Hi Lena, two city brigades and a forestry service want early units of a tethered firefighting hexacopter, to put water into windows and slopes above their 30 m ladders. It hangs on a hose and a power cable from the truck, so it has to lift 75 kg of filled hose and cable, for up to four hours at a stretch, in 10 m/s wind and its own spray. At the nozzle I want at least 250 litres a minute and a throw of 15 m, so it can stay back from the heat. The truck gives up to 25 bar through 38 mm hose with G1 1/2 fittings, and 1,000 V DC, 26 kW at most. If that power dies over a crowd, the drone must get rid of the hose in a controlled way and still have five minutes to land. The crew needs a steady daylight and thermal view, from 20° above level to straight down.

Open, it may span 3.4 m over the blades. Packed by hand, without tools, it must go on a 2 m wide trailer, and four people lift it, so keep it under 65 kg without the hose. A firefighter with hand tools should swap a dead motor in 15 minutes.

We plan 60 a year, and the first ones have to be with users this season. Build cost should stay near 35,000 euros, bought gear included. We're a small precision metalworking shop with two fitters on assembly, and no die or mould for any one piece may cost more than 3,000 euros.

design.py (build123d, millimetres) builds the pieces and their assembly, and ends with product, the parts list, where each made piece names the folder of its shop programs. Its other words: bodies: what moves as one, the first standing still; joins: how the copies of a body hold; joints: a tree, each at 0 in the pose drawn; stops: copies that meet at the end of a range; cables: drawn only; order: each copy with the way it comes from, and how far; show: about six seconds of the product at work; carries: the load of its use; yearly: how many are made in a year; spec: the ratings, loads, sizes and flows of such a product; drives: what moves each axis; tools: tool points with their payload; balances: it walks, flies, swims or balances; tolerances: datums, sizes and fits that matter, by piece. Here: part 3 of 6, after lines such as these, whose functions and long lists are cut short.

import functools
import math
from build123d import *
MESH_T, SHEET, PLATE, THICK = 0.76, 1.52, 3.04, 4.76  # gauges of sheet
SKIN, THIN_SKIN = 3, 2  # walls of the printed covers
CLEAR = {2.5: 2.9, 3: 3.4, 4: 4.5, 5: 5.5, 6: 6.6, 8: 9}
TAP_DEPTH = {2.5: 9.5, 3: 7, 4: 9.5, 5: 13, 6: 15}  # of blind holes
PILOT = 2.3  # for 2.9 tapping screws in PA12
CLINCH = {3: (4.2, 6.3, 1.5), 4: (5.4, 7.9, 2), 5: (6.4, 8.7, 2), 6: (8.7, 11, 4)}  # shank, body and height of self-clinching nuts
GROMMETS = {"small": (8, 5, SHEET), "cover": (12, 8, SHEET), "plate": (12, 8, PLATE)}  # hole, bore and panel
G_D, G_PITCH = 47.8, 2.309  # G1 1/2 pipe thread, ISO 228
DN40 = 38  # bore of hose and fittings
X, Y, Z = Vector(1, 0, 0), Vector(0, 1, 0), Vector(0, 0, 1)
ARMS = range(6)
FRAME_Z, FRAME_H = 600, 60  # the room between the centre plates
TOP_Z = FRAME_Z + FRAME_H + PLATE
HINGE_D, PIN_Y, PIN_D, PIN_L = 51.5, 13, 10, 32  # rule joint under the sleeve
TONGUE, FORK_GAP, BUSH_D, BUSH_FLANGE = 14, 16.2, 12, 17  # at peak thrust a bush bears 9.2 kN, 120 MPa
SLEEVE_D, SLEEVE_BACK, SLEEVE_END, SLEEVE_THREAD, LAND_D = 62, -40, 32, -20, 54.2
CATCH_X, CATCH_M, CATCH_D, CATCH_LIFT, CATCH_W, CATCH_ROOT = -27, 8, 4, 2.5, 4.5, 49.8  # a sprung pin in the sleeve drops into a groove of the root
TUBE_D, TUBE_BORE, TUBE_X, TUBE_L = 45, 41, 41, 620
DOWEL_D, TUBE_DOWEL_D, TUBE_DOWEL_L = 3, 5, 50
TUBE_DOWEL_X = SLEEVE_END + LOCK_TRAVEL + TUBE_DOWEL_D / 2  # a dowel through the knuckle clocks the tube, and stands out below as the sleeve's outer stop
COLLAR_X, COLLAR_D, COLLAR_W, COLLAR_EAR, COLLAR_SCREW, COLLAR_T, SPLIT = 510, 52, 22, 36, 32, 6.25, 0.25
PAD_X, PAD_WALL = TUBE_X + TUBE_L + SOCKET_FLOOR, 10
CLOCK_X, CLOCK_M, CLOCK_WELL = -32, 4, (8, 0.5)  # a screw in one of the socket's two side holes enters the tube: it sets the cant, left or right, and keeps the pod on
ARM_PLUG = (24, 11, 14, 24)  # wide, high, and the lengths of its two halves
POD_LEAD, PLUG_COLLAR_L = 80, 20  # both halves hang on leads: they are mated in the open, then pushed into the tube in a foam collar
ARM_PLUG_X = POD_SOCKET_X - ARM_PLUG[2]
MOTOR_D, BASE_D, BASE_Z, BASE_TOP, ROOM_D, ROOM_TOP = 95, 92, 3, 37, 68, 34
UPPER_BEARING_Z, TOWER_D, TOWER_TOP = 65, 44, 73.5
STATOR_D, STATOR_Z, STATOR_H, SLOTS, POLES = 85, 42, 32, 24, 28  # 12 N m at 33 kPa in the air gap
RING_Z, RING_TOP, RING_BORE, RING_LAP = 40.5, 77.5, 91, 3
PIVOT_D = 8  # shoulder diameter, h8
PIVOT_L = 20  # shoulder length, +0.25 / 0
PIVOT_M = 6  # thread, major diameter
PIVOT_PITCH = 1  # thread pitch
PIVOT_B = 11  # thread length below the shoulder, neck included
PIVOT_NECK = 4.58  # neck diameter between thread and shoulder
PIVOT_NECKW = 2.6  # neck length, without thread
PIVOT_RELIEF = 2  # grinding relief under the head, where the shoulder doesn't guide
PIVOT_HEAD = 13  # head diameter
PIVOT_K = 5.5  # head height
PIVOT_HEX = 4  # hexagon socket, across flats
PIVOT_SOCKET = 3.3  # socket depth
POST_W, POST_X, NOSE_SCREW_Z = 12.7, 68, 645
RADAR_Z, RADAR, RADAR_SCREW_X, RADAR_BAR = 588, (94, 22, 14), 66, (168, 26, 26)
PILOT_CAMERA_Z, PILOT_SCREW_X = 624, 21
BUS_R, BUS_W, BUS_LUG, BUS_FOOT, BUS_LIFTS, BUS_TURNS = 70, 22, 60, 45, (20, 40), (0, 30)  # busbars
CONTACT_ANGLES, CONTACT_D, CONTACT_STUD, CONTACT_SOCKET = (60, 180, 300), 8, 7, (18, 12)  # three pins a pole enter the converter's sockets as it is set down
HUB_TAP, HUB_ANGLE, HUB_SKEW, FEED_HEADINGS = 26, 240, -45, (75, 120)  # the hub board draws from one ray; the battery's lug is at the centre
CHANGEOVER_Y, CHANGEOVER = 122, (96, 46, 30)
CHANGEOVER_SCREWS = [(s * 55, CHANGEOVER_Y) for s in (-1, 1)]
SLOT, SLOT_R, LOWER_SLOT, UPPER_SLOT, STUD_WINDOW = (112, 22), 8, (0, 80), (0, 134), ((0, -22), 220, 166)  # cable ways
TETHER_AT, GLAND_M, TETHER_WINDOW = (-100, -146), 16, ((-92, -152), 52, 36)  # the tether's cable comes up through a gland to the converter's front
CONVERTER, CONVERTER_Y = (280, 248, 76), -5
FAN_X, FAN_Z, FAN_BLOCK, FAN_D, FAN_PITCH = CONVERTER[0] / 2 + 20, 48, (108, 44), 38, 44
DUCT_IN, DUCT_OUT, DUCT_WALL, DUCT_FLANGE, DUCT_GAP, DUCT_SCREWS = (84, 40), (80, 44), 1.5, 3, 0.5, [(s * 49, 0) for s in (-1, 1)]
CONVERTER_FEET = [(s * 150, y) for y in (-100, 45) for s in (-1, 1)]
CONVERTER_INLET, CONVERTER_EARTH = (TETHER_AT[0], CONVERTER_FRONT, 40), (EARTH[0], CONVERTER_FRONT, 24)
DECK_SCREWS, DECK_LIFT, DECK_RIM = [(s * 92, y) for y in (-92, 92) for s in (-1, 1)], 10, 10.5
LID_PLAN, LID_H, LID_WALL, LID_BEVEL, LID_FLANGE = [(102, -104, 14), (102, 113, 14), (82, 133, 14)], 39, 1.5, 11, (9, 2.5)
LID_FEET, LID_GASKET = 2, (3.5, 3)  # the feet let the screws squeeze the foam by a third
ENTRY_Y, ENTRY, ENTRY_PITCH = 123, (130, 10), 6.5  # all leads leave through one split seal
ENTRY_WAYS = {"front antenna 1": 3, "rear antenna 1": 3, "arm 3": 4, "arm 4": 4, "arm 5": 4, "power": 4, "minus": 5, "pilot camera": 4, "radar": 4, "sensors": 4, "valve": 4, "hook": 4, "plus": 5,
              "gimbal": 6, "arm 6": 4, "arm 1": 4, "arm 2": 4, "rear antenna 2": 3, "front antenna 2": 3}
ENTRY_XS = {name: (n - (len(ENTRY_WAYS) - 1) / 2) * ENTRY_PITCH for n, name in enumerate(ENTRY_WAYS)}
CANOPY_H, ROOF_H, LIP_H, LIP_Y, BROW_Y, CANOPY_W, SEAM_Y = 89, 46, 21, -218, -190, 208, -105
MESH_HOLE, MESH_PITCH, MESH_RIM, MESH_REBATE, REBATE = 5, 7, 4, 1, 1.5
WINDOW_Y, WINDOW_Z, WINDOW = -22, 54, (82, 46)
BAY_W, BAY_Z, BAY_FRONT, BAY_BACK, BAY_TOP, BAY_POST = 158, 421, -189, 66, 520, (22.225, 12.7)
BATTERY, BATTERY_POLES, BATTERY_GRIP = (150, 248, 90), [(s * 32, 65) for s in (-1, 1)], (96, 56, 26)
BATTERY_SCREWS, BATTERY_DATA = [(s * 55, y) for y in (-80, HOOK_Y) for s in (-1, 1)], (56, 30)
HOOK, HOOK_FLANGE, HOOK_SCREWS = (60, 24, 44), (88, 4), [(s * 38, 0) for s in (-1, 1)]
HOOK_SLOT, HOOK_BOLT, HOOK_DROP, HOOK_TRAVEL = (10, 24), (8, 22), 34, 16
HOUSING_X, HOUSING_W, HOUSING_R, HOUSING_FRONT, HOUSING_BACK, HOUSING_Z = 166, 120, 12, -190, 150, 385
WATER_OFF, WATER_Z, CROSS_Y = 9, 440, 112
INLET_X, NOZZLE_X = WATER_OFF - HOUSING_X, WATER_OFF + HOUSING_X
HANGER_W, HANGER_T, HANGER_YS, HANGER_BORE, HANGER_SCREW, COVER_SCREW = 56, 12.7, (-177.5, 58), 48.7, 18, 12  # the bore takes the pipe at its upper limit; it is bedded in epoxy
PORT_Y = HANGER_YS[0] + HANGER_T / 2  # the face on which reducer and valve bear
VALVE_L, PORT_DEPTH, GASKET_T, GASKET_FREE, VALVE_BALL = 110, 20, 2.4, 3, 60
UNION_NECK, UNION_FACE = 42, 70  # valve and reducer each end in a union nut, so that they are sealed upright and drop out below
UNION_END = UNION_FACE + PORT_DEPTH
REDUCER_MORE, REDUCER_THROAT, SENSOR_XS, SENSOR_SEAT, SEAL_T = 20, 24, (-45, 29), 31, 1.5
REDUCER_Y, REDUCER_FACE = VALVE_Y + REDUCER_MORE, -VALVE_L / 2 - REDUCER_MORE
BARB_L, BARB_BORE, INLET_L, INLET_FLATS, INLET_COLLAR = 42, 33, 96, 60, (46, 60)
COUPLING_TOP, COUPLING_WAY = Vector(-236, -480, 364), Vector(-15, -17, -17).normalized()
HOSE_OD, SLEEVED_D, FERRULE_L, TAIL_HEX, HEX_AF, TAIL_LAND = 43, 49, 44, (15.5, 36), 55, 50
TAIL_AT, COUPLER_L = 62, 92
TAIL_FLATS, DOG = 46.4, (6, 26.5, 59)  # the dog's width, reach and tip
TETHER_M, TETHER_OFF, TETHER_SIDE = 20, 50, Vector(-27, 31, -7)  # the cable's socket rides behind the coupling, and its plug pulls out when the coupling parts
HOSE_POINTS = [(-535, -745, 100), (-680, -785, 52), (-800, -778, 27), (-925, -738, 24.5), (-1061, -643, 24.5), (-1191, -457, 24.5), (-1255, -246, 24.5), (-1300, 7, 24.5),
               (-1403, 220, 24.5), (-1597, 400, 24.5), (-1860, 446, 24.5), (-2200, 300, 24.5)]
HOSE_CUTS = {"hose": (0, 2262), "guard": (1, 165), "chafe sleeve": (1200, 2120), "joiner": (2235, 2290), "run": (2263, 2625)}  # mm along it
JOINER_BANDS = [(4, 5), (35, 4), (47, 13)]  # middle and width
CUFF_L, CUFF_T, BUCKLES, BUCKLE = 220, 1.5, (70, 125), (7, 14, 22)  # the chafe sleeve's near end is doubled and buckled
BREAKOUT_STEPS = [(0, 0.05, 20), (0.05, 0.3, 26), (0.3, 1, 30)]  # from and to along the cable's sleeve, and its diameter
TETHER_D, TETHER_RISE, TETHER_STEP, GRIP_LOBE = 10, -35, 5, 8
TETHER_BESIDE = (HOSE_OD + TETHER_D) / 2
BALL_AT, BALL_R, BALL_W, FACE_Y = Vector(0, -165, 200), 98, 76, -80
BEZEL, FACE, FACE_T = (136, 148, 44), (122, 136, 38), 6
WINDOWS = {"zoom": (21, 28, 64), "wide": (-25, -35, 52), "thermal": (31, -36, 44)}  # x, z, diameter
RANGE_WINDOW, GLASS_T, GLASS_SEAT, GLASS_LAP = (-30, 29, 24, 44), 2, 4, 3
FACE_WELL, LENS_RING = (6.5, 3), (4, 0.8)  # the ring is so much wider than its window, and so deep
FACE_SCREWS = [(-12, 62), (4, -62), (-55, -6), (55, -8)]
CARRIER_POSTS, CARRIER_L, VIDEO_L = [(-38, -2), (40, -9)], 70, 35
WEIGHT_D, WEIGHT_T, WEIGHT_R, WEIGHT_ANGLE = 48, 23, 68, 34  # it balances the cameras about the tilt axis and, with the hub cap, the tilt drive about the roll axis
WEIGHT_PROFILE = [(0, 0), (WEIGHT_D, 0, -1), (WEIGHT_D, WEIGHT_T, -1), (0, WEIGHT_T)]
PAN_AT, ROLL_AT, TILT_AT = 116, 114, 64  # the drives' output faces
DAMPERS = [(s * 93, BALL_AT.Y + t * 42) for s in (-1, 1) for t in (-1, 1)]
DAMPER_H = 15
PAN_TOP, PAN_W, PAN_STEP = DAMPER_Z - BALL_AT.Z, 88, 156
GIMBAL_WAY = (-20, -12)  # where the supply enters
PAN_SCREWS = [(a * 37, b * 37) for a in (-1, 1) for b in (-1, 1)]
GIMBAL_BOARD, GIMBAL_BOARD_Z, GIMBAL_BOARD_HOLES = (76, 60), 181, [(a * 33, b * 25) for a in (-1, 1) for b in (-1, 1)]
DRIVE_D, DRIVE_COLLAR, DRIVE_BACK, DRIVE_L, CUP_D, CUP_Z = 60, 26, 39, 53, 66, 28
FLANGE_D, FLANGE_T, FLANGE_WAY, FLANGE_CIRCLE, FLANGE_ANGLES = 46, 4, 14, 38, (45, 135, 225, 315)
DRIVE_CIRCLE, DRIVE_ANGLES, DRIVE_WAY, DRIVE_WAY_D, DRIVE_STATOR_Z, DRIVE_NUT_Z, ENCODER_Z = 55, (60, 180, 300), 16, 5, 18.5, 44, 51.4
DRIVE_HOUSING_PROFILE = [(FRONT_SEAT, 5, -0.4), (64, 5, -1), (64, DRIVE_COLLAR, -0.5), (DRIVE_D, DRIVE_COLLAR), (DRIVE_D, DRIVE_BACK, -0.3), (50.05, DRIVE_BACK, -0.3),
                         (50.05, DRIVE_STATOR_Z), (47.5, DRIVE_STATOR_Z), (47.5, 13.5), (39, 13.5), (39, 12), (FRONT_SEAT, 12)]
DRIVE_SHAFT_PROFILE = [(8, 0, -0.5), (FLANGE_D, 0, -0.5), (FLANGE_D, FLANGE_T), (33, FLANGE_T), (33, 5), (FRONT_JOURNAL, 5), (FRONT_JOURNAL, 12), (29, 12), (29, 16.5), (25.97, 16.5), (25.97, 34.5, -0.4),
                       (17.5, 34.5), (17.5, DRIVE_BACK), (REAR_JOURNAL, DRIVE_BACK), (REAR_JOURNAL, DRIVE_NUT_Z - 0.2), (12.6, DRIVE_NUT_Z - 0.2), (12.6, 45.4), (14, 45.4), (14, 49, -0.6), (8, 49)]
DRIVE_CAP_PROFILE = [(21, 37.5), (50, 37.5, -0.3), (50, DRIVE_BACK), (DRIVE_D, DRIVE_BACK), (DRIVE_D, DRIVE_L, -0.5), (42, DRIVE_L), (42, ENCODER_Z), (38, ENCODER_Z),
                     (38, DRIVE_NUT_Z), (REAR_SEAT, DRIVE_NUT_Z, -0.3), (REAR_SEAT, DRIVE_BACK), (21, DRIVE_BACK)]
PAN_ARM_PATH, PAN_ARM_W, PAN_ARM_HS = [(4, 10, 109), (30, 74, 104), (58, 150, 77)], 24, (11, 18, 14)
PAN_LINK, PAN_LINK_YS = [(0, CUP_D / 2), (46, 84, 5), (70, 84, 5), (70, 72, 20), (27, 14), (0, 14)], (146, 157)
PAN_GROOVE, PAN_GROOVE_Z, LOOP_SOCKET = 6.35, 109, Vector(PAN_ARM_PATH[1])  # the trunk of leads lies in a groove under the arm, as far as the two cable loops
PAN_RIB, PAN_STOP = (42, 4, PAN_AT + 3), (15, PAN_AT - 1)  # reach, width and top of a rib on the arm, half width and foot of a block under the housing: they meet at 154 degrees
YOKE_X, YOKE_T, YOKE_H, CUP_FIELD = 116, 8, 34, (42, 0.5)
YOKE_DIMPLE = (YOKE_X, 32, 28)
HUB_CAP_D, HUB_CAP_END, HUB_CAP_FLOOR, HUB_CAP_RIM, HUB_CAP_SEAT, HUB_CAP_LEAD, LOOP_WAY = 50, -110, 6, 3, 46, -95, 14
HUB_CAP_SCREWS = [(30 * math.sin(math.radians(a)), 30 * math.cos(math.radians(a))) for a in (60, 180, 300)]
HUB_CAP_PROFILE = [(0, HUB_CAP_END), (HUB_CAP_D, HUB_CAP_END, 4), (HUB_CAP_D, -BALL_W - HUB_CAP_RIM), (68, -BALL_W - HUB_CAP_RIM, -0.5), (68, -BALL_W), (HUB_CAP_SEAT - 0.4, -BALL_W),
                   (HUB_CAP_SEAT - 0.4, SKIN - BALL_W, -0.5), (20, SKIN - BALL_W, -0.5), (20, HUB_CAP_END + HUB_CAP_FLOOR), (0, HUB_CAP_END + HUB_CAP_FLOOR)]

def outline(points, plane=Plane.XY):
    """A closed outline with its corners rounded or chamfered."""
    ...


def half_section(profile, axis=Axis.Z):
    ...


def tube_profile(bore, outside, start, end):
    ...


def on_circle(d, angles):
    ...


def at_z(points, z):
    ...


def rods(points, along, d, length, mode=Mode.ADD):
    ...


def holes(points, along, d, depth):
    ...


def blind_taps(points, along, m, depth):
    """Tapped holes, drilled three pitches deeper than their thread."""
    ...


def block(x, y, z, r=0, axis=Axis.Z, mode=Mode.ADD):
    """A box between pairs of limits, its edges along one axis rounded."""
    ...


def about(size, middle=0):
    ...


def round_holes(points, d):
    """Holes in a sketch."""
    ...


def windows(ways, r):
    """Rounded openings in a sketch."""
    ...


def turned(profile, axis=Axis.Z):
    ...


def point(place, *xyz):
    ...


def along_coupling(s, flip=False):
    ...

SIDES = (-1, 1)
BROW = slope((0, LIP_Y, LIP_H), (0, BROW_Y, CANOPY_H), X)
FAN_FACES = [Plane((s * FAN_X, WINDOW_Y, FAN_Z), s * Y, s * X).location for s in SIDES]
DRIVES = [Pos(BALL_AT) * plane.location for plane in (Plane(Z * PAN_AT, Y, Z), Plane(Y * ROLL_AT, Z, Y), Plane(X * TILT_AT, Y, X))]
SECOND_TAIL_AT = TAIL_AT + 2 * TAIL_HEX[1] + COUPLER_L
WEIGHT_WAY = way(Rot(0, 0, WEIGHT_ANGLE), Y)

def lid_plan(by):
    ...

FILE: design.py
def make_socket_bracket():
    """It sits on the flats of the upper hose tail, between ferrule and hexagon."""
    with BuildSketch() as eye:
        Circle(TAIL_LAND / 2 + 0.1)
        Rectangle(TAIL_FLATS + 0.2, 2 * TAIL_LAND, mode=Mode.INTERSECT)
    with BuildPart() as bracket:
        with BuildSketch():
            Circle(TAIL_LAND / 2 + 5)
            SlotCenterPoint((TETHER_OFF / 2, 0), (TETHER_OFF, 0), TETHER_M + 10)
            add(eye.sketch, mode=Mode.SUBTRACT)
            round_holes([(TETHER_OFF, 0)], TETHER_M + 0.4)
        extrude(amount=PLATE)
    return bracket.part


# ================================================================ Gimbal
def make_drive_housing():
    with BuildPart() as piece:
        revolve(half_section(DRIVE_HOUSING_PROFILE), Axis.Z)
        blind_taps(at_z(on_circle(DRIVE_CIRCLE, DRIVE_ANGLES), DRIVE_BACK), -Z, 2.5, TAP_DEPTH[2.5])
    return piece.part


def make_drive_shaft():
    with BuildPart() as shaft:
        revolve(half_section(DRIVE_SHAFT_PROFILE), Axis.Z)
        holes(at_z(on_circle(FLANGE_CIRCLE, FLANGE_ANGLES), 0), Z, 3, FLANGE_T)
    return shaft.part


def make_drive_cap():
    with BuildPart() as cap:
        revolve(half_section(DRIVE_CAP_PROFILE), Axis.Z)
        holes(at_z(on_circle(DRIVE_CIRCLE, DRIVE_ANGLES), DRIVE_L), -Z, CLEAR[2.5], DRIVE_L - DRIVE_BACK)
        holes([(DRIVE_WAY, 0, DRIVE_NUT_Z)], -Z, DRIVE_WAY_D, 7)
    return cap.part


def drive_place(k):
    """A drive as the ball's centre sees it."""
    return Pos(-BALL_AT) * DRIVES[k]


def cup(k):
    """The body of the cup that holds a drive."""
    return drive_place(k) * turned([(0, CUP_Z), (CUP_D, CUP_Z, -1), (CUP_D, DRIVE_L + SKIN, -1), (0, DRIVE_L + SKIN)])


def cup_room(k):
    with BuildPart() as room:
        rods([(0, 0, CUP_Z - 8)], Z, DRIVE_D + 0.3, DRIVE_L - CUP_Z + 8)
        rods(at_z(on_circle(DRIVE_CIRCLE, DRIVE_ANGLES), DRIVE_L), Z, CLEAR[2.5], SKIN)
        rods([(DRIVE_WAY, 0, DRIVE_L)], Z, 6, SKIN + 1)
    return drive_place(k) * room.part


def flange_room(k):
    """Pilot, screw holes and cable way for a drive's output flange."""
    with BuildPart() as room:
        rods([(0, 0, 0)], Z, FLANGE_D + 0.3, FLANGE_T)
        rods(at_z(on_circle(FLANGE_CIRCLE, FLANGE_ANGLES), 0), -Z, CLEAR[3], 4)
        rods(at_z(on_circle(FLANGE_CIRCLE, FLANGE_ANGLES), -4), -Z, 6.5, 12)
        rods([(0, 0, 0)], -Z, FLANGE_WAY, 16)
    return drive_place(k) * room.part


def make_damper_plate():
    with BuildPart() as plate:
        with BuildSketch():
            RectangleRounded(204, 102, 9)
            round_holes([(x, y - BALL_AT.Y) for x, y in DAMPERS], CLEAR[4])
            round_holes(PAN_SCREWS, CLEAR[3])
            round_holes([GIMBAL_WAY], GROMMETS["plate"][0])
            windows([((s * 68, 0), 34, 60) for s in SIDES], 8)
        extrude(amount=PLATE)
    return plate.part


def make_pan_housing():
    low, floor = PAN_AT + 5, PAN_AT + DRIVE_L
    with BuildPart() as box:
        block(about(PAN_W - 8), about(PAN_W - 8), (low, PAN_STEP), 12)
        block(about(PAN_W), about(PAN_W), (PAN_STEP, PAN_TOP), 8)
        chamfer([e for e in box.edges().group_by(Axis.Z)[0]], 1.5)
        block(about(PAN_W - 14), about(PAN_W - 14), (low, floor), 9, mode=Mode.SUBTRACT)
        block(about(PAN_W - 2 * SKIN), about(PAN_W - 2 * SKIN), (floor + SKIN, PAN_TOP), 5, mode=Mode.SUBTRACT)
        block((PAN_W / 2 - 8, PAN_W / 2 - 4), about(2 * PAN_STOP[0]), (PAN_STOP[1], low + 4))
        add(cup(0))
        rods(at_z(PAN_SCREWS, floor + SKIN), Z, 10, PAN_TOP - floor - SKIN)
        rods(at_z(GIMBAL_BOARD_HOLES, floor + SKIN), Z, 7, GIMBAL_BOARD_Z - floor - SKIN)
        add(cup_room(0), mode=Mode.SUBTRACT)
        holes([(0, 0, floor)], Z, 8, SKIN)
        holes(at_z(PAN_SCREWS, PAN_TOP), -Z, PILOT, 9)
        holes(at_z(GIMBAL_BOARD_HOLES, GIMBAL_BOARD_Z), -Z, PILOT, 9.5)
    return box.part


def pan_arm_casting():
    reach, width, top = PAN_RIB
    with BuildPart() as arm:
        rods([(0, 0, PAN_AT - 13)], Z, 54, 14.5)
        block((-62, 0), about(24), (PAN_AT - 6, PAN_AT - 3), 8)  # finger tab
        block((-reach, 0), about(width), (PAN_AT - 6, top))
        for p, h in zip(PAN_ARM_PATH, PAN_ARM_HS):
            with BuildSketch(Plane(p, X, -Y)):
                RectangleRounded(PAN_ARM_W, h, 2.5)
        loft(ruled=True)
        extrude(outline(PAN_LINK, face_plane(PAN_LINK_YS[0])), PAN_LINK_YS[1] - PAN_LINK_YS[0], Y)
        add(cup(1))
    return arm.part


def make_pan_arm():
    with BuildPart() as arm:
        add(pan_arm_casting())
        add(cup_room(1), mode=Mode.SUBTRACT)
        add(flange_room(0), mode=Mode.SUBTRACT)
        with BuildSketch(Plane.XY.offset(PAN_GROOVE_Z)):
            SlotCenterPoint((LOOP_SOCKET.X / 2, LOOP_SOCKET.Y / 2), (LOOP_SOCKET.X, LOOP_SOCKET.Y), PAN_GROOVE)
        extrude(amount=-20, mode=Mode.SUBTRACT)
        holes([LOOP_SOCKET - X * PAN_ARM_W], X, LOOP_WAY, 2 * PAN_ARM_W)
    return arm.part


def roll_yoke_casting():
    inner, back = YOKE_X - YOKE_T, ROLL_AT - YOKE_T
    with BuildPart() as yoke:
        extrude(outline([(inner, 55, 16), (61, back, 16), (0, back), (0, ROLL_AT), (64, ROLL_AT, 24), (YOKE_X, 58, 24), (YOKE_X, 20), (inner, 20)], Plane.XY.offset(-YOKE_H / 2)), YOKE_H, Z)
        extrude(outline([(-8, 24), (20, 50, 8), (40, 44, 10), (46, 0), (46, -YOKE_H / 2), (10, -26)], Plane.YZ.offset(inner)), YOKE_T, X)
        rods([(0, back, 0)], Y, 54, YOKE_T + 1.5)
        add(cup(2))
    return yoke.part


def make_roll_yoke():
    with BuildPart() as yoke:
        add(roll_yoke_casting())
        add(cup_room(2), mode=Mode.SUBTRACT)
        add(flange_room(1), mode=Mode.SUBTRACT)
        holes([YOKE_DIMPLE], -X, 5, 2)
        holes([point(drive_place(2), 0, 0, DRIVE_L + SKIN)], -X, *CUP_FIELD)
    return yoke.part


def face_plane(y):
    """Looks forward: its x is the product's, its y points up."""
    return Plane((0, y, 0), X, -Y)


def make_ball_shell():
    seat_y = FACE_Y + FACE_T + 1
    with BuildPart() as room:
        Sphere(BALL_R - SKIN, rotation=(0, 90, 0))
        block((SKIN - BALL_W, BALL_W - SKIN), (seat_y + 10, BALL_R), about(2 * BALL_R), mode=Mode.INTERSECT)
        rods([(BALL_W, 0, 0)], -X, 73, BALL_W - TILT_AT + 4, Mode.SUBTRACT)
        holes([WEIGHT_WAY * (WEIGHT_R + 6)], WEIGHT_WAY, WEIGHT_D + 5, WEIGHT_T)
    with BuildPart() as ball:
        Sphere(BALL_R, rotation=(0, 90, 0))
        block(about(2 * BALL_W), (FACE_Y + 2, BALL_R), about(2 * BALL_R), mode=Mode.INTERSECT)
        for y, less in ((FACE_Y, 6), (FACE_Y + 4, 0), (FACE_Y + 16, 0), (FACE_Y + 19, -6), (-30, -10)):
            with BuildSketch(face_plane(y)):
                RectangleRounded(BEZEL[0] - less, BEZEL[1] - less, BEZEL[2] - less / 2)
        loft(ruled=True)
        add(room.part, mode=Mode.SUBTRACT)
        with BuildSketch(face_plane(FACE_Y)):
            RectangleRounded(FACE[0] + 0.5, FACE[1] + 0.5, FACE[2] + 0.25)
        extrude(amount=FACE_Y - seat_y, mode=Mode.SUBTRACT)
        with BuildSketch(face_plane(seat_y)):
            RectangleRounded(FACE[0] - 5, FACE[1] - 5, FACE[2] - 2.5)
            round_holes(FACE_SCREWS, 9)
        extrude(amount=-10, mode=Mode.SUBTRACT)
        holes([(x, seat_y, z) for x, z in FACE_SCREWS], Y, PILOT, 10)
        holes([(BALL_W, 0, 0)], -X, 67, BALL_W - TILT_AT - 1.5)
        add(flange_room(2), mode=Mode.SUBTRACT)
        rods([(-BALL_W, y, z) for y, z in HUB_CAP_SCREWS], X, 8, 8)
        holes([(-BALL_W, y, z) for y, z in HUB_CAP_SCREWS], X, PILOT, 8)
        holes([(-BALL_W, 0, 0)], X, HUB_CAP_SEAT, SKIN)
        holes([WEIGHT_WAY * WEIGHT_R], WEIGHT_WAY, WEIGHT_D + 0.4, WEIGHT_T)
    return ball.part


def make_counterweight():
    return turned(WEIGHT_PROFILE)


def make_hub_cap():
    """Of brass, so that it balances the tilt drive about the roll axis."""
    with BuildPart() as cap:
        revolve(half_section(HUB_CAP_PROFILE, Axis.X), Axis.X)
        holes([(HUB_CAP_LEAD, 0, 0)], Z, LOOP_WAY, HUB_CAP_D)
        holes([(-BALL_W, y, z) for y, z in HUB_CAP_SCREWS], -X, CLEAR[3], HUB_CAP_RIM)
    return cap.part


def window_shapes(less):
    with BuildSketch() as shapes:
        for x, z, d in WINDOWS.values():
            with Locations((x, z)):
                Circle(d / 2 - less)
        with Locations(RANGE_WINDOW[:2]):
            RectangleRounded(RANGE_WINDOW[2] - 2 * less, RANGE_WINDOW[3] - 2 * less, 8 - less)
    return shapes.sketch


def make_face_plate():
    with BuildPart() as plate:
        with BuildSketch():
            RectangleRounded(*FACE)
            round_holes(FACE_SCREWS, CLEAR[3])
            round_holes(CARRIER_POSTS, 3)
        extrude(amount=FACE_T)
        extrude(window_shapes(GLASS_LAP), FACE_T, Z, mode=Mode.SUBTRACT)
        extrude(Pos(0, 0, FACE_T) * window_shapes(0), GLASS_SEAT, -Z, mode=Mode.SUBTRACT)
        holes(at_z(FACE_SCREWS, FACE_T), -Z, *FACE_WELL)
        for x, z, d in WINDOWS.values():
            holes([(x, z, FACE_T)], -Z, d + LENS_RING[0], LENS_RING[1])
    return plate.part


CAMERA_SCREWS = [(x, z + s * 11) for x, z, *_ in (*WINDOWS.values(), RANGE_WINDOW) for s in SIDES]


def make_camera_carrier():
    with BuildPart() as carrier:
        with BuildSketch():
            RectangleRounded(94, 108, 20)
            round_holes(CAMERA_SCREWS + CARRIER_POSTS, CLEAR[3])
            round_holes([(x, z) for x, z, *_ in (*WINDOWS.values(), RANGE_WINDOW)], 10)  # leads
        extrude(amount=SHEET)
    return carrier.part


# ================================================================ Bought parts
CAP_HEADS = {2.5: (4.5, 2), 3: (5.5, 2.5), 4: (7, 3), 5: (8.5, 4), 6: (10, 5)}  # ISO 4762: head, key
BUTTON_HEADS = {3: (5.7, 1.65, 2), 4: (7.6, 2.2, 2.5), 5: (9.5, 2.75, 3), 6: (10.5, 3.3, 4)}  # ISO 7380: head, height, key
PAN_HEADS = {2.9: (5.5, 2.4), 4.2: (8, 3.1)}
LOCK_NUTS = {4: (7, 3.2, 5), 5: (8, 4.7, 6.2), 6: (10, 5.2, 7)}  # ISO 10511: across flats, hexagon, height


def hexagon(across, z, height, mode=Mode.ADD):
    with BuildSketch(Plane.XY.offset(z)) as sketch:
        RegularPolygon(across / 2, 6, major_radius=False)
    extrude(sketch.sketch, height, Z, mode=mode)


@functools.cache
def cap_screw(m, length):
    head, key = CAP_HEADS[m]
    with BuildPart() as screw:
        revolve(half_section([(0, -length), (m, -length, -0.1 * m), (m, 0), (head, 0), (head, m, -0.08 * m), (0, m)]), Axis.Z)
        hexagon(key, 0.45 * m, m, Mode.SUBTRACT)
    return screw.part


@functools.cache
def button_screw(m, length):
    head, high, key = BUTTON_HEADS[m]
    with BuildPart() as screw:
        revolve(half_section([(0, -length), (m, -length, -0.1 * m), (m, 0), (head, 0), (head, 0.15 * high), (0.82 * head, 0.6 * high), (0.5 * head, high), (0, high)]), Axis.Z)
        hexagon(key, 0.3 * high, high, Mode.SUBTRACT)
    return screw.part


@functools.cache
def tapping_screw(d, length):
    head, high = PAN_HEADS[d]
    with BuildPart() as screw:
        revolve(half_section([(0, -length), (0.2 * d, -length), (d, 0.8 * d - length), (d, 0), (head, 0), (head, 0.55 * high), (0.65 * head, high), (0, high)]), Axis.Z)
        for w, h in ((d, 0.7), (0.7, d)):
            block(about(w), about(h), (high / 2, high), mode=Mode.SUBTRACT)
    return screw.part


def make_pivot_screw():
    down = (Align.CENTER, Align.CENTER, Align.MAX)
    with BuildPart() as screw:
        with Locations((0, 0, PIVOT_L + PIVOT_K)):
            Cylinder(PIVOT_HEAD / 2, PIVOT_K, align=down)
        chamfer(screw.edges().group_by(Axis.Z)[-1], 0.04 * PIVOT_HEAD)
        with BuildSketch(Plane.XY.offset(PIVOT_L + PIVOT_K)):
            RegularPolygon(PIVOT_HEX / 2, 6, major_radius=False)
        extrude(amount=-PIVOT_SOCKET, mode=Mode.SUBTRACT)
        with Locations((0, 0, PIVOT_L)):
            Cylinder(0.47 * PIVOT_D, PIVOT_RELIEF, align=down)
        with Locations((0, 0, PIVOT_L - PIVOT_RELIEF)):
            Cylinder(PIVOT_D / 2, PIVOT_L - PIVOT_RELIEF, align=down)  # the ground shoulder
        chamfer(screw.edges().group_by(Axis.Z)[0], 0.03 * PIVOT_D)
        Cylinder(PIVOT_NECK / 2, PIVOT_NECKW, align=down)
        with Locations((0, 0, -PIVOT_NECKW)):
            Cylinder(PIVOT_M / 2, PIVOT_B - PIVOT_NECKW, align=down)  # the thread, at its major diameter
        chamfer(screw.edges().group_by(Axis.Z)[0], 0.6 * PIVOT_PITCH)
    return screw.part


def lock_nut(m):
    across, tall, high = LOCK_NUTS[m]
    with BuildPart() as nut:
        hexagon(across, 0, tall)
        rods([(0, 0, 0)], Z, 0.92 * across, high)
        holes([(0, 0, 0)], Z, m, high)
    return nut.part


def clinch_nut(m):
    shank, body, high = CLINCH[m]
    return turned([(m, -0.9), (shank, -0.9), (shank, 0), (body, 0), (body, high), (m, high)])


def grommet(kind):
    """Its panel lies on z = 0; the tapered lip below is pushed through."""
    hole, bore, panel = GROMMETS[kind]
    return turned([(bore, -2.4, 0.4), (hole, -2.4), (hole + 1.6, -0.6), (hole + 1.6, 0), (hole, 0), (hole, panel), (hole + 4, panel), (hole + 4, panel + 1.8, 0.7), (bore, panel + 1.8, 0.4)])


def ring(bore, outside, start, end):
    return turned(tube_profile(bore, outside, start, end))


def inner_ring(bearing):
    return ring(bearing[0], bearing[3], 0, bearing[2])


def outer_ring(bearing):
    return ring(bearing[3] + 0.4, bearing[1], 0, bearing[2])


def standoff(across, length, m, depth, stud=0):
    """Tapped from above; below it has a stud, or is tapped as well."""
    with BuildPart() as post:
        hexagon(across, 0, length)
        holes([(0, 0, length)], -Z, m, depth)
        rods([(0, 0, 0)], -Z, m, stud) if stud else holes([(0, 0, 0)], Z, m, depth)
    return post.part


def make_hinge_bush():
    return turned([(PIN_D + 0.04, -6.5), (BUSH_D, -6.5, -0.4), (BUSH_D, 0), (BUSH_FLANGE, 0), (BUSH_FLANGE, 1), (PIN_D + 0.04, 1)])


def dowel(d, length):
    return turned([(0, 0), (d, 0, -0.08 * d), (d, length, -0.08 * d), (0, length)])


def make_arm_tube():
    """Cut and drilled to order: a hole below for the dowel, and one across for the clocking screw."""
    with BuildPart() as tube:
        revolve(half_section(tube_profile(TUBE_BORE, TUBE_D, TUBE_X, TUBE_X + TUBE_L), Axis.X), Axis.X)
        holes([(TUBE_DOWEL_X, 0, 0)], -Z, TUBE_DOWEL_D, TUBE_D)
        holes([(PAD_X + CLOCK_X, -TUBE_D, 0)], Y, CLOCK_M + 0.1, 2 * TUBE_D)
    return tube.part


def arm_plug(start, length):
    with BuildPart() as half:
        block((start - length, start), about(ARM_PLUG[0]), about(ARM_PLUG[1]), 3, Axis.X)
    return half.part


def make_plug_collar():
    with BuildPart() as collar:
        rods([(ARM_PLUG_X, 0, 0)], -X, TUBE_BORE + 1, PLUG_COLLAR_L)
        add(arm_plug(ARM_PLUG_X, ARM_PLUG[3]), mode=Mode.SUBTRACT)
    return collar.part


def make_catch_body():
    bore, top = CATCH_D + 0.1, CATCH_LIFT
    return turned([(bore, -3.4), (CATCH_M, -3.4), (CATCH_M, 0), (10, 0), (10, top, -0.5), (bore, top), (bore, top - 0.5), (6, top - 0.5), (6, -2), (bore, -2)])


def make_catch_pin():
    tip, top = (CATCH_ROOT - SLEEVE_D) / 2 + 0.4, CATCH_LIFT
    return turned([(0, tip), (CATCH_D, tip, -0.4), (CATCH_D, -1.5), (5.8, -1.5), (5.8, -0.5), (CATCH_D, -0.5), (CATCH_D, top), (10, top), (10, top + 3, -1), (0, top + 3)])


def make_stator_stack():
    with BuildPart() as stack:
        with BuildSketch(Plane.XY.offset(STATOR_Z)):
            Circle(STATOR_D / 2)
            with PolarLocations(STATOR_D / 2, SLOTS, 180 / SLOTS):
                Rectangle(6, 2, mode=Mode.SUBTRACT)
            Circle(STATOR_D / 2 - 2, mode=Mode.SUBTRACT)
            Circle(25)
            with PolarLocations(32.5, SLOTS):
                Rectangle(18, 3.4)
            Circle(TOWER_D / 2, mode=Mode.SUBTRACT)
        extrude(amount=STATOR_H)
    return stack.part


def make_stator_coils():
    with BuildPart() as coil:
        with BuildSketch(Plane.YZ.offset(27)):
            with Locations((0, STATOR_Z + STATOR_H / 2)):
                RectangleRounded(6.9, STATOR_H + 6, 2.5)
                Rectangle(3.4, STATOR_H, mode=Mode.SUBTRACT)
        extrude(amount=13)
    return Compound([coil.part.rotate(Axis.Z, 360 / SLOTS * k) for k in range(SLOTS)])


def make_magnet_ring():
    with BuildPart() as rotor:
        rods([(0, 0, STATOR_Z)], Z, RING_BORE, STATOR_H)
        holes([(0, 0, STATOR_Z)], Z, STATOR_D + 1, STATOR_H)
        with Locations((0, 0, STATOR_Z + STATOR_H / 2)):
            with PolarLocations(RING_BORE / 2, POLES):
                Box(8, 1.5, STATOR_H, mode=Mode.SUBTRACT)
        revolve(half_section([(RING_BORE, RING_Z), (MOTOR_D, RING_Z, -0.6), (MOTOR_D, RING_TOP - 6), (MOTOR_D - 1, RING_TOP - 5.5), (MOTOR_D, RING_TOP - 5), (MOTOR_D, RING_TOP), (RING_BORE, RING_TOP)]), Axis.Z)
    return rotor.part


SPEED_CONTROLLER, PHASE_SOCKET_D, PHASE_SOCKET_Z = (58, 14), 7, 20
SUPPLY_PADS, PHASE_SOCKETS = [(-16, 6), (-16, -6), (-21, 0)], (12.5, 19, 25.5)


def make_speed_controller():
    d, high = SPEED_CONTROLLER
    with BuildPart() as unit:
        revolve(half_section([(0, 0), (d, 0), (d, high, -1.5), (0, high)]), Axis.Z)
        rods(at_z(SUPPLY_PADS, high), Z, 5, 2)
        block((-12, -2), (PHASE_SOCKETS[0] - 3.5, PHASE_SOCKETS[-1] + 0.5), (high - 2, PHASE_SOCKET_Z - BASE_Z))
        rods([(-12, y, PHASE_SOCKET_Z - BASE_Z) for y in PHASE_SOCKETS], X, PHASE_SOCKET_D, 10)  # sockets for the phases' bullet plugs
    return unit.part


def make_insulator(lift):
    return standoff(13, lift, 4, 6)


def cable_lug(hole, palm, thick, barrel, reach):
    """Its barrel runs along x, as far as reach."""
    with BuildPart() as lug:
        rods([(0, 0, 0)], Z, palm, thick)
        block((0, 14), about(barrel), (0, thick))
        rods([(reach, 0, barrel / 2)], -X, barrel, reach - palm / 2 - 4.5)
        holes([(0, 0, 0)], Z, hole, thick)
    return lug.part


def make_tether_socket():
    """Its flange bears on z = 0; the plug's nose is in it."""
    return turned([(14, -3), (28, -3, -0.5), (28, 0), (TETHER_M, 0), (TETHER_M, 12), (17, 12), (17, 16), (0, 16), (0, 8), (14, 8)])


def make_tether_plug():
    return turned([(0, -39), (TETHER_D + 3, -39), (16, -29), (22, -27), (22, -3, -1), (13.9, -3), (13.9, 7.9, -0.5), (0, 7.9)])


def make_tether_gland():
    """It bears under the plate, on z = 0."""
    with BuildPart() as gland:
        revolve(half_section([(TETHER_D, -22), (14, -22), (19, -18), (19, 0), (GLAND_M, 0), (GLAND_M, 10, -0.5), (TETHER_D, 10)]), Axis.Z)
        hexagon(20, -4, 4)
        holes([(0, 0, -4)], Z, TETHER_D, 4)
    return gland.part


def keyed_socket(d, length):
    """Stands along z, with a flat toward -x."""
    with BuildPart() as socket:
        rods([(0, 0, 0)], Z, d, length)
        block((-d, 2 - d / 2), about(d), (0, length), mode=Mode.SUBTRACT)
    return socket.part


def angle_plug(socket, d, tail):
    """Goes over a keyed socket; its cable leaves along x."""
    with BuildPart() as plug:
        revolve(half_section([(0, 0), (d, 0), (d, socket[1] + tail + 2, 2), (0, socket[1] + tail + 2)]), Axis.Z)
        add(keyed_socket(*socket), mode=Mode.SUBTRACT)
        rods([(0, 0, socket[1] + tail / 2 + 0.5)], X, tail, d)
    return plug.part


def contact_pin(lift):
    """It bears on a busbar, and ends inside the converter."""
    tip = TOP_Z + 2 - FRAME_Z - lift - PLATE
    with BuildPart() as pin:
        revolve(half_section([(0, -CONTACT_STUD), (6, -CONTACT_STUD, -0.5), (6, 0), (CONTACT_D, 0), (CONTACT_D, tip, -1), (0, tip)]), Axis.Z)
        hexagon(13, 0, 5)
    return pin.part


def edge_guard(panel):
    """Lines a cable slot; its panel lies on z = 0."""
    with BuildPart() as guard:
        for z, high, more in ((-1.5, 1.5, 0.8), (0, panel, 0), (panel, 1.5, 2)):
            block(about(SLOT[0] + 2 * more), about(SLOT[1] + 2 * more), (z, z + high), SLOT_R + more)
        block(about(SLOT[0] - 4), about(SLOT[1] - 4), (-2, panel + 2), SLOT_R - 2, mode=Mode.SUBTRACT)
    return guard.part


def make_cable_seal():
    """The deck lies on z = 0; it is split along its ways, and closes on each lead."""
    with BuildPart() as seal:
        for z, high, more in ((-1.5, 1.5, 0.8), (0, SHEET, 0), (SHEET, 3, 1.5)):
            block(about(ENTRY[0] + 2 * more), about(ENTRY[1] + 2 * more), (z, z + high), 4 + more)
        for name, d in ENTRY_WAYS.items():
            holes([(ENTRY_XS[name], 0, -2)], Z, d, 8)
    return seal.part


def make_lid_gasket():
    w, t = LID_GASKET
    with BuildPart() as gasket:
        with BuildSketch(Plane.XY.offset(LID_FEET - t)):
            add(lid_plan(w - LID_WALL))
            add(lid_plan(-LID_WALL), mode=Mode.SUBTRACT)
        extrude(amount=t)
    return gasket.part


CHANGEOVER_STUDS = [(s * x, y) for x, y in ((16, -6), (36, 10)) for s in SIDES]


def make_changeover():
    w, d, h = CHANGEOVER
    with BuildPart() as unit:
        block(about(w), about(d), (0, h), 4)
        block(about(w + 26), about(16), (0, 3), 4)
        rods(at_z(CHANGEOVER_STUDS, h), Z, 10, 5)
        holes([(x, 0, 0) for x, _ in CHANGEOVER_SCREWS], Z, CLEAR[4], 3)
    return unit.part


INLET_SOCKET, POLE_SOCKET, DATA_SOCKET = (20, 10), (16, 6), (10, 6)


def make_converter():
    w, d, h = CONVERTER
    inlet = keyed_socket(*INLET_SOCKET)
    with BuildPart() as unit:
        block(about(w), about(d, CONVERTER_Y), (0, h), 8)
        with Locations(*[(0, CONVERTER_Y + s * d / 2, h - 12) for s in SIDES]):
            with GridLocations(12, 0, 20, 1):
                Box(10, 24, 16, mode=Mode.SUBTRACT)  # mouths of the fin tunnel, front and back
        holes(at_z(DECK_SCREWS, h), -Z, 4, 10)
        for x, y in CONVERTER_FEET:
            block(about(20, x - math.copysign(2, x)), about(18, y), (0, 4), 3)
        holes(at_z(CONVERTER_FEET, 0), Z, CLEAR[5], 4)
        for s, face in zip(SIDES, FAN_FACES):  # two fans behind each side window
            block((s * w / 2, s * FAN_X), about(FAN_BLOCK[0], WINDOW_Y), about(FAN_BLOCK[1], FAN_Z), 3, Axis.X)
            fans = [point(face, t * FAN_PITCH / 2, 0, 0) for t in SIDES]
            holes(fans, -X * s, FAN_D, 14)
            rods(fans, -X * s, 18, 14)
            holes([point(face, *p) for p in DUCT_SCREWS], -X * s, 3, 8)
        sockets = on_circle(2 * BUS_FOOT, [turn + a for turn in BUS_TURNS for a in CONTACT_ANGLES])
        rods(at_z(sockets, 0), -Z, *CONTACT_SOCKET)
        holes(at_z(sockets, 4), -Z, CONTACT_D + 0.05, CONTACT_SOCKET[1] + 4)
        add(CANOPY_AT.inverse() * INLET_PLUG_AT * inlet)
        rods([CONVERTER_EARTH], -Y, 9, 8)
    return unit.part


def module(w, d, h):
    """A cased avionics unit on its foam pad, with its socket at the back."""
    with BuildPart() as unit:
        block(about(w), about(d), (2, h), 5)
        chamfer(unit.faces().sort_by(Axis.Z)[-1].edges(), 1.5)
        block(about(w - 10), about(d - 10), (0, 2))
        block(about(w / 2), (d / 2, d / 2 + 3), (6, 12))
    return unit.part


def make_radio():
    with BuildPart() as unit:
        add(module(60, 46, 20))
        block(about(30), about(30), (20, 27), 3)  # fan
        holes([(0, 0, 21)], Z, 27, 6)
        rods([(0, 0, 21)], Z, 12, 5)
    return unit.part

def make_antenna():
    return turned([(0, -8), (6, -8), (6, 0), (20, 0), (20, 30), (18, 30), (18, 33), (20, 33), (20, 44), (18, 44), (18, 46), (20, 46), (20, 58, -1.5), (0, 58)])


def make_stop_button():
    return turned([(0, -28), (14.5, -28), (14.5, -13), (16, -13), (16, 0), (22, 0), (22, 4), (14, 4), (14, 9), (28, 9), (28, 16, 5), (0, 16)])


def panel_nut(m, across):
    with BuildPart() as nut:
        hexagon(across, 0, 4)
        holes([(0, 0, 0)], Z, m, 4)
    return nut.part


def make_radar():
    with BuildPart() as unit:
        block(about(RADAR[0]), (-RADAR[2], 0), about(RADAR[1]), 2, Axis.Y)
    return unit.part


def make_pilot_camera():
    rise = NOSE_SCREW_Z - PILOT_CAMERA_Z
    with BuildPart() as unit:
        block(about(54), (-3, 0), (-10, rise + 6), 4, Axis.Y)
        block(about(54), (-28, -3), (-10, 11), 4)
        block(about(16), (-22, -3), (11, rise + 2))
        block(about(32), (-26, -3), (rise + 2, rise + 6), 2)  # rain hood
        rods([(0, 0, 0)], Y, 7.6, 6)  # its socket stands through the wall
        holes([(x, -28, 1) for x in (-9, 9)], Y, 11, 2)
        holes([(s * PILOT_SCREW_X, 0, rise) for s in SIDES], -Y, CLEAR[4], 3)
    return unit.part


def make_battery():
    w, d, h = BATTERY
    pole, data = keyed_socket(*POLE_SOCKET), keyed_socket(*DATA_SOCKET)
    with BuildPart() as pack:
        block(about(w), (BAY_FRONT + 2, BAY_FRONT + 2 + d), (0, h), 5, Axis.Y)
        holes(at_z(BATTERY_SCREWS, 0), Z, 5, 10)
        add(placed(pole, [BATTERY_AT.inverse() * at for at in POLE_PLUG_AT]))
        add(BATTERY_AT.inverse() * DATA_PLUG_AT * data)
        block(about(BATTERY_GRIP[0]), (BAY_FRONT, BAY_FRONT + 2 + BATTERY_GRIP[2]), about(BATTERY_GRIP[1], h / 2), 10, Axis.Y, Mode.SUBTRACT)
        rods([(-BATTERY_GRIP[0] / 2, BAY_FRONT + 7, h / 2)], X, 9, BATTERY_GRIP[0])  # handle
    return pack.part


def make_hook_body():
    """It hangs from z = 0; the sling's eye lies in its slot, on the bolt."""
    (w, d, h), (bolt, length) = HOOK, HOOK_BOLT
    with BuildPart() as body:
        block(about(w), about(d), (-h, 0), 4, Axis.Y)
        block(about(HOOK_FLANGE[0]), about(d), (-HOOK_FLANGE[1], 0), 4)
        block(about(HOOK_SLOT[0]), about(d), (-h - 5, HOOK_SLOT[1] - h), 3, Axis.Y, Mode.SUBTRACT)
        holes([(-length / 2, 0, -HOOK_DROP)], X, bolt + 0.1, length + HOOK_TRAVEL)
        holes(at_z(HOOK_SCREWS, 0), -Z, CLEAR[5], HOOK_FLANGE[1])
    return body.part


def make_hook_bolt():
    with BuildPart() as bolt:
        rods([(-HOOK_BOLT[1] / 2, 0, -HOOK_DROP)], X, *HOOK_BOLT)
    return bolt.part


UNION = [(58, 40, -1), (UNION_NECK, 40), (UNION_NECK, UNION_FACE - 4), (47, UNION_FACE - 4), (47, UNION_FACE), (36, UNION_FACE)]


def make_reducer_body():
    """Its piston and spring lie round the throat."""
    with BuildPart() as body:
        revolve(half_section([(DN40, REDUCER_FACE + PORT_DEPTH), (G_D, REDUCER_FACE + PORT_DEPTH), (G_D, REDUCER_FACE), (58, REDUCER_FACE, -1), (58, -34), (68, -28), (68, 12), (58, 18), *UNION,
                              (36, 18), (REDUCER_THROAT, 6), (REDUCER_THROAT, -24), (DN40, -34)], Axis.X), Axis.X)
        rods([(x, 0, SENSOR_SEAT) for x in SENSOR_XS], -Z, 18, 6)
        holes([(x, 0, SENSOR_SEAT) for x in SENSOR_XS], -Z, 10, SENSOR_SEAT)
    return body.part


def make_valve_body():
    half = VALVE_L / 2
    with BuildPart() as body:
        revolve(half_section([(DN40, -half + PORT_DEPTH), (G_D, -half + PORT_DEPTH), (G_D, -half), (58, -half, -1), (58, -32), (68, -24), (68, 24), (58, 32), *UNION,
                              (36, 36), (DN40, 30)], Axis.X), Axis.X)
        rods([(0, 0, 28)], Z, 28, 10)
        block(about(92), about(62), (37, 59), 8)  # actuator
        Sphere(VALVE_BALL / 2 + 0.05, mode=Mode.SUBTRACT)
        holes([(0, 0, 0)], Z, 10.1, 45.1)
    return body.part


def make_union_nut():
    lip = UNION_FACE - 4
    with BuildPart() as nut:
        with BuildSketch(Plane.YZ.offset(lip - 4)):
            RegularPolygon(55 / 2, 8, major_radius=False)
            Circle(UNION_NECK / 2 + 0.1, mode=Mode.SUBTRACT)
        extrude(amount=UNION_END - lip + 2)
        holes([(lip, 0, 0)], X, G_D, UNION_END - lip)
    return nut.part


def make_valve_ball():
    with BuildPart() as ball:
        Sphere(VALVE_BALL / 2)
        rods([(0, 0, 0)], Z, 10, 45)
        holes([(0, -VALVE_BALL, 0)], Y, DN40, 2 * VALVE_BALL)
    return ball.part


def make_pressure_sensor():
    with BuildPart() as sensor:
        rods([(0, 0, 0)], -Z, 10, 10)
        hexagon(17, 0, 6)
        rods([(0, 0, 6)], Z, 16, 14)
    return sensor.part


def make_coupler_socket():
    w, reach, tip = DOG
    with BuildPart() as socket:
        revolve(half_section([(G_D, 0), (54, 0, -1), (54, 14), (61, 14), (61, 16.95), (58, 16.95), (58, 52.05), (61, 52.05), (61, 55), (58, 55), (58, 64, -1.5), (44.1, 64), (44.1, 49),
                              (41.6, 48), (41.6, 45), (44.1, 44), (44.1, 30), (DN40, 30), (DN40, PORT_DEPTH), (G_D, PORT_DEPTH)]), Axis.Z)
        block(about(2 * reach + 0.4), about(w + 0.2), (tip - 0.2, 64), mode=Mode.SUBTRACT)
    return socket.part


def make_coupler_sleeve():
    grooves = [p for z in (23, 30, 43) for p in ((67, z), (64, z + 1), (64, z + 3), (67, z + 4))]
    with BuildPart() as sleeve:
        revolve(half_section([(58.1, 17), (67, 17, -1.5), *grooves, (67, 52, -1.5), (58.1, 52)]), Axis.Z)
        with Locations((0, 0, 20), (0, 0, 49.5)):
            with PolarLocations(67 / 2, 12):
                Box(2.4, 5, 7, mode=Mode.SUBTRACT)  # notches for the fingers
    return sleeve.part


def make_coupler_plug():
    w, reach, tip = DOG
    with BuildPart() as plug:
        revolve(half_section([(DN40, 30), (44, 30, -1), (44, 44), (41.5, 45), (41.5, 48), (44, 49), (44, 64), (48, 64), (48, 69), (54, 71), (54, COUPLER_L, -1),
                              (G_D, COUPLER_L), (G_D, COUPLER_L - PORT_DEPTH), (DN40, COUPLER_L - PORT_DEPTH)]), Axis.Z)
        for s in SIDES:
            block((s * 21, s * reach), about(w), (tip, 71))
    return plug.part


INLET_AT, NOZZLE_AT = (Plane((x, PORT_Y - HANGER_T, WATER_Z), X, -Y).location for x in (INLET_X, NOZZLE_X))


def make_lead():
    """A full wall from end to end; the ribs stand on it between the ferrules."""
    start = point(INLET_AT, 0, 0, INLET_L + FERRULE_L + 2)
    with BuildPart() as lead:
        with BuildLine():
            Spline(start, COUPLING_TOP - COUPLING_WAY * 2, tangents=(-Y, COUPLING_WAY))
        with BuildSketch(Plane(start, X, -Y)):
            Circle(HOSE_OD / 2)
            with PolarLocations(HOSE_OD / 2 - 0.6, 16):
                Circle(1.9)  # ribs
            Circle(DN40 / 2, mode=Mode.SUBTRACT)
        sweep()
        add(INLET_AT * ring(DN40, HOSE_OD, INLET_L, INLET_L + FERRULE_L + 2))
        add(along_coupling(0) * ring(DN40, HOSE_OD, -2, TAIL_AT))
    return lead.part


HOSE_START = COUPLING_TOP + COUPLING_WAY * (SECOND_TAIL_AT + FERRULE_L + 4)


@functools.cache
def hose_path():
    points = [HOSE_START, *map(Vector, HOSE_POINTS)]
    ways = [COUPLING_WAY] + [(points[min(k + 1, len(points) - 1)] - points[k - 1]).normalized() for k in range(1, len(points))]
    ways = [Vector(w.X, w.Y, 0).normalized() if p.Z < 25 else w for p, w in zip(points, ways)]
    return Edge.make_spline(points, ways, scale=False)


def on_hose(s):
    u = s / hose_path().length
    return Plane(hose_path() @ u, Z.cross(hose_path() % u), hose_path() % u)


def hose_length(name, bore, outside):
    start, end = HOSE_CUTS[name]
    with BuildPart() as length:
        with BuildSketch(on_hose(start)):
            Circle(outside / 2)
            Circle(bore / 2, mode=Mode.SUBTRACT)
        sweep(path=hose_path().trim(start / hose_path().length, end / hose_path().length))
        if not start:
            add(along_coupling(SECOND_TAIL_AT) * ring(bore, outside, 0, FERRULE_L + 4))
    return length.part


def beside_hose(plane, by, rise):
    """On its far side, so many degrees above its level."""
    (across, up), = on_circle(2 * by, [rise])
    return plane.origin + plane.y_dir * up - plane.x_dir * across


def make_chafe_sleeve():
    start, end = HOSE_CUTS["chafe sleeve"]
    lobe = on_circle(2 * TETHER_BESIDE, [180 - TETHER_RISE])
    with BuildPart() as sleeve:
        for first, last, fold in ((start, start + CUFF_L, CUFF_T), (start + CUFF_L, end, 0)):
            with BuildSketch(on_hose(first)):
                with Locations((0, 1.5 * fold)):  # the cuff is flattened where it lies on the ground
                    Circle(SLEEVED_D / 2 + fold)
                with Locations(*lobe):
                    Circle(GRIP_LOBE)
                round_holes([(0, 0)], HOSE_OD)
                round_holes(lobe, TETHER_D + 1)
            sweep(path=hose_path().trim(first / hose_path().length, last / hose_path().length))
        with Locations(*[on_hose(start + s) * Pos(-SLEEVED_D / 2 - CUFF_T - 1, 2, 0) for s in BUCKLES]):
            Box(*BUCKLE)
    return sleeve.part


def make_hose_joiner():
    with BuildPart() as joiner:
        add(hose_length("joiner", HOSE_OD, SLEEVED_D - 3))
        for s, width in JOINER_BANDS:
            add(on_hose(HOSE_CUTS["joiner"][0] + s).location * ring(HOSE_OD + 1.5, SLEEVED_D, *about(width)))
    return joiner.part


BREAKOUT = Edge.make_spline([beside_hose(on_hose(0).offset(-38), 42, 53), *[beside_hose(on_hose(s), by, rise) for s, by, rise in ((5, 41, 53), (90, 38.5, 48), (162, 38, 30))]])


def make_breakout_sleeve():
    with BuildPart() as sleeve:
        for first, last, d in BREAKOUT_STEPS:
            with BuildSketch(Plane(BREAKOUT @ first, z_dir=BREAKOUT % first)):
                Circle(d / 2)
                Circle(TETHER_D / 2 + 1, mode=Mode.SUBTRACT)
            sweep(path=BREAKOUT.trim(first, last))
    return sleeve.part


def make_hose_clamp():
    with BuildPart() as clamp:
        rods([(0, 0, -7)], Z, HOSE_OD + 7, 14)
        for s in SIDES:
            block(about(10), (s * HOSE_OD / 2, s * 36), about(14))
            rods([(-19, s * 31, 0)], X, 6, 38)
            rods([(x, s * 31, 0) for x in (-21, 14)], X, 11, 6)
        holes([(0, 0, -7)], Z, HOSE_OD, 14)
    return clamp.part


def make_damper():
    return turned([(0, -10), (4, -10, -0.4), (4, 0), (15, 0), (15, 1.5), (14, 3), (14, DAMPER_H - 3), (15, DAMPER_H - 1.5), (15, DAMPER_H), (4, DAMPER_H), (4, DAMPER_H + 10, -0.4), (0, DAMPER_H + 10)])


def make_gimbal_plug():
    with BuildPart() as plug:
        block(about(40), about(18), (0, 13.5), 2)
    return plug.part


def make_drive_stator():
    with BuildPart() as stator:
        revolve(half_section([(37.6, -4), (46.8, -4, -1), (46.8, 0), (50, 0), (50, 14), (46.8, 14), (46.8, 18, -1), (37.6, 18), (37.6, 14), (35, 14), (35, 0), (37.6, 0)]), Axis.Z)
        with Locations((0, 0, -3), (0, 0, 17)):
            with PolarLocations(21, 18):
                Box(8, 0.8, 6, mode=Mode.SUBTRACT)  # between the coils
    return stator.part


def make_drive_rotor():
    with BuildPart() as rotor:
        revolve(half_section(tube_profile(26, 33.8, -2, 16)), Axis.Z)
        with Locations((0, 0, 7)):
            with PolarLocations(16.9, 20):
                Box(4, 0.5, 18, mode=Mode.SUBTRACT)  # between the magnets
    return rotor.part


def make_drive_nut():
    with BuildPart() as nut:
        revolve(half_section([(14, 0), (17.5, 0), (20, 1.2), (20, 5), (14, 5)]), Axis.Z)
        with Locations((0, 0, 2.5)):
            with PolarLocations(10, 4):
                Box(2.4, 3, 5, mode=Mode.SUBTRACT)
    return nut.part


def make_encoder_reader():
    with BuildPart() as reader:
        revolve(half_section(tube_profile(8, 41.9, 0, DRIVE_L - ENCODER_Z)), Axis.Z)
        holes([(DRIVE_WAY, 0, 0)], Z, 6, 2)
    return reader.part


def camera(d, lens):
    """Stands on the carrier; its lens looks along z."""
    with BuildPart() as unit:
        revolve(half_section([(0, 0), (d, 0, -1), (d, CARRIER_L - 1), (d - 6, CARRIER_L - 1), (d - 9, CARRIER_L - 5), (lens + 6, CARRIER_L - 5), (lens + 3, CARRIER_L - 9), (lens, CARRIER_L - 9),
                              (0.7 * lens, CARRIER_L - 6), (0.35 * lens, CARRIER_L - 4.5), (0, CARRIER_L - 4)]), Axis.Z)
        holes([(0, s * 11, 0) for s in SIDES], Z, 3, 6)
    return unit.part


def make_rangefinder():
    with BuildPart() as unit:
        block(about(20), about(38), (0, CARRIER_L - 1), 6)
        holes([(0, s * 9, CARRIER_L - 1) for s in SIDES], -Z, 15, 4)
        holes([(0, s * 11, 0) for s in SIDES], Z, 3, 6)
    return unit.part


def make_video_unit():
    """Its ears lie on z = 0."""
    with BuildPart() as unit:
        block(about(60), about(70), (-22, 0), 5)
        block(about(88, 1), about(20, -5), (-2, 0), 4)
        holes(at_z(CARRIER_POSTS, 0), -Z, CLEAR[3], 2)
    return unit.part


def make_range_glass():
    with BuildPart() as glass:
        block(about(RANGE_WINDOW[2] - 0.6), about(RANGE_WINDOW[3] - 0.6), (0, GLASS_T), 7.7)
    return glass.part


def disc(d, t):
    return turned([(0, 0), (d, 0), (d, t), (0, t)])


# ================================================================ Screws: their standard name and their places
def each_arm(place, locations):
    return [place(k) * at for k in ARMS for at in locations]


def each_drive(locations):
    return [drive * at for drive in DRIVES for at in locations]


CANOPY_AT, ROOF_AT = Pos(0, 0, TOP_Z), Pos(0, 0, TOP_Z + CANOPY_H)
PANEL_AT = CANOPY_AT * BROW.offset(-REBATE).location
FACE_AT = Pos(BALL_AT) * face_plane(FACE_Y + FACE_T + 1).location
CARRIER_AT = FACE_AT * Pos(0, 0, -CARRIER_L)
SHROUD_AT = Plane((NOZZLE_X, HOUSING_FRONT - THICK, WATER_Z), X, -Y).location
COLLAR_AT = [Pos(COLLAR_X, 0, 0) * Rot(turn, 0, 0) * Plane((0, 0, 0), Z, X).location for turn in (0, 180)]
BUS_AT = [Pos(0, 0, FRAME_Z + lift) * Rot(0, 0, turn) for lift, turn in zip(BUS_LIFTS, BUS_TURNS)]
LUG_AT = [bus * at for bus in BUS_AT for at in (*[Rot(0, 0, 60 * k) * Pos(BUS_LUG, 0, PLATE) for k in ARMS], Rot(0, 0, HUB_ANGLE) * Pos(HUB_TAP, 0, PLATE) * Rot(0, 0, HUB_SKEW))]
FEED_AT = [Pos(0, 0, FRAME_Z + lift + z) * Rot(0, 0, a) * Rot(turn, 0, 0) for lift, a, z, turn in zip(BUS_LIFTS, FEED_HEADINGS, (0, PLATE), (180, 0))]  # under the lower bar, on the upper
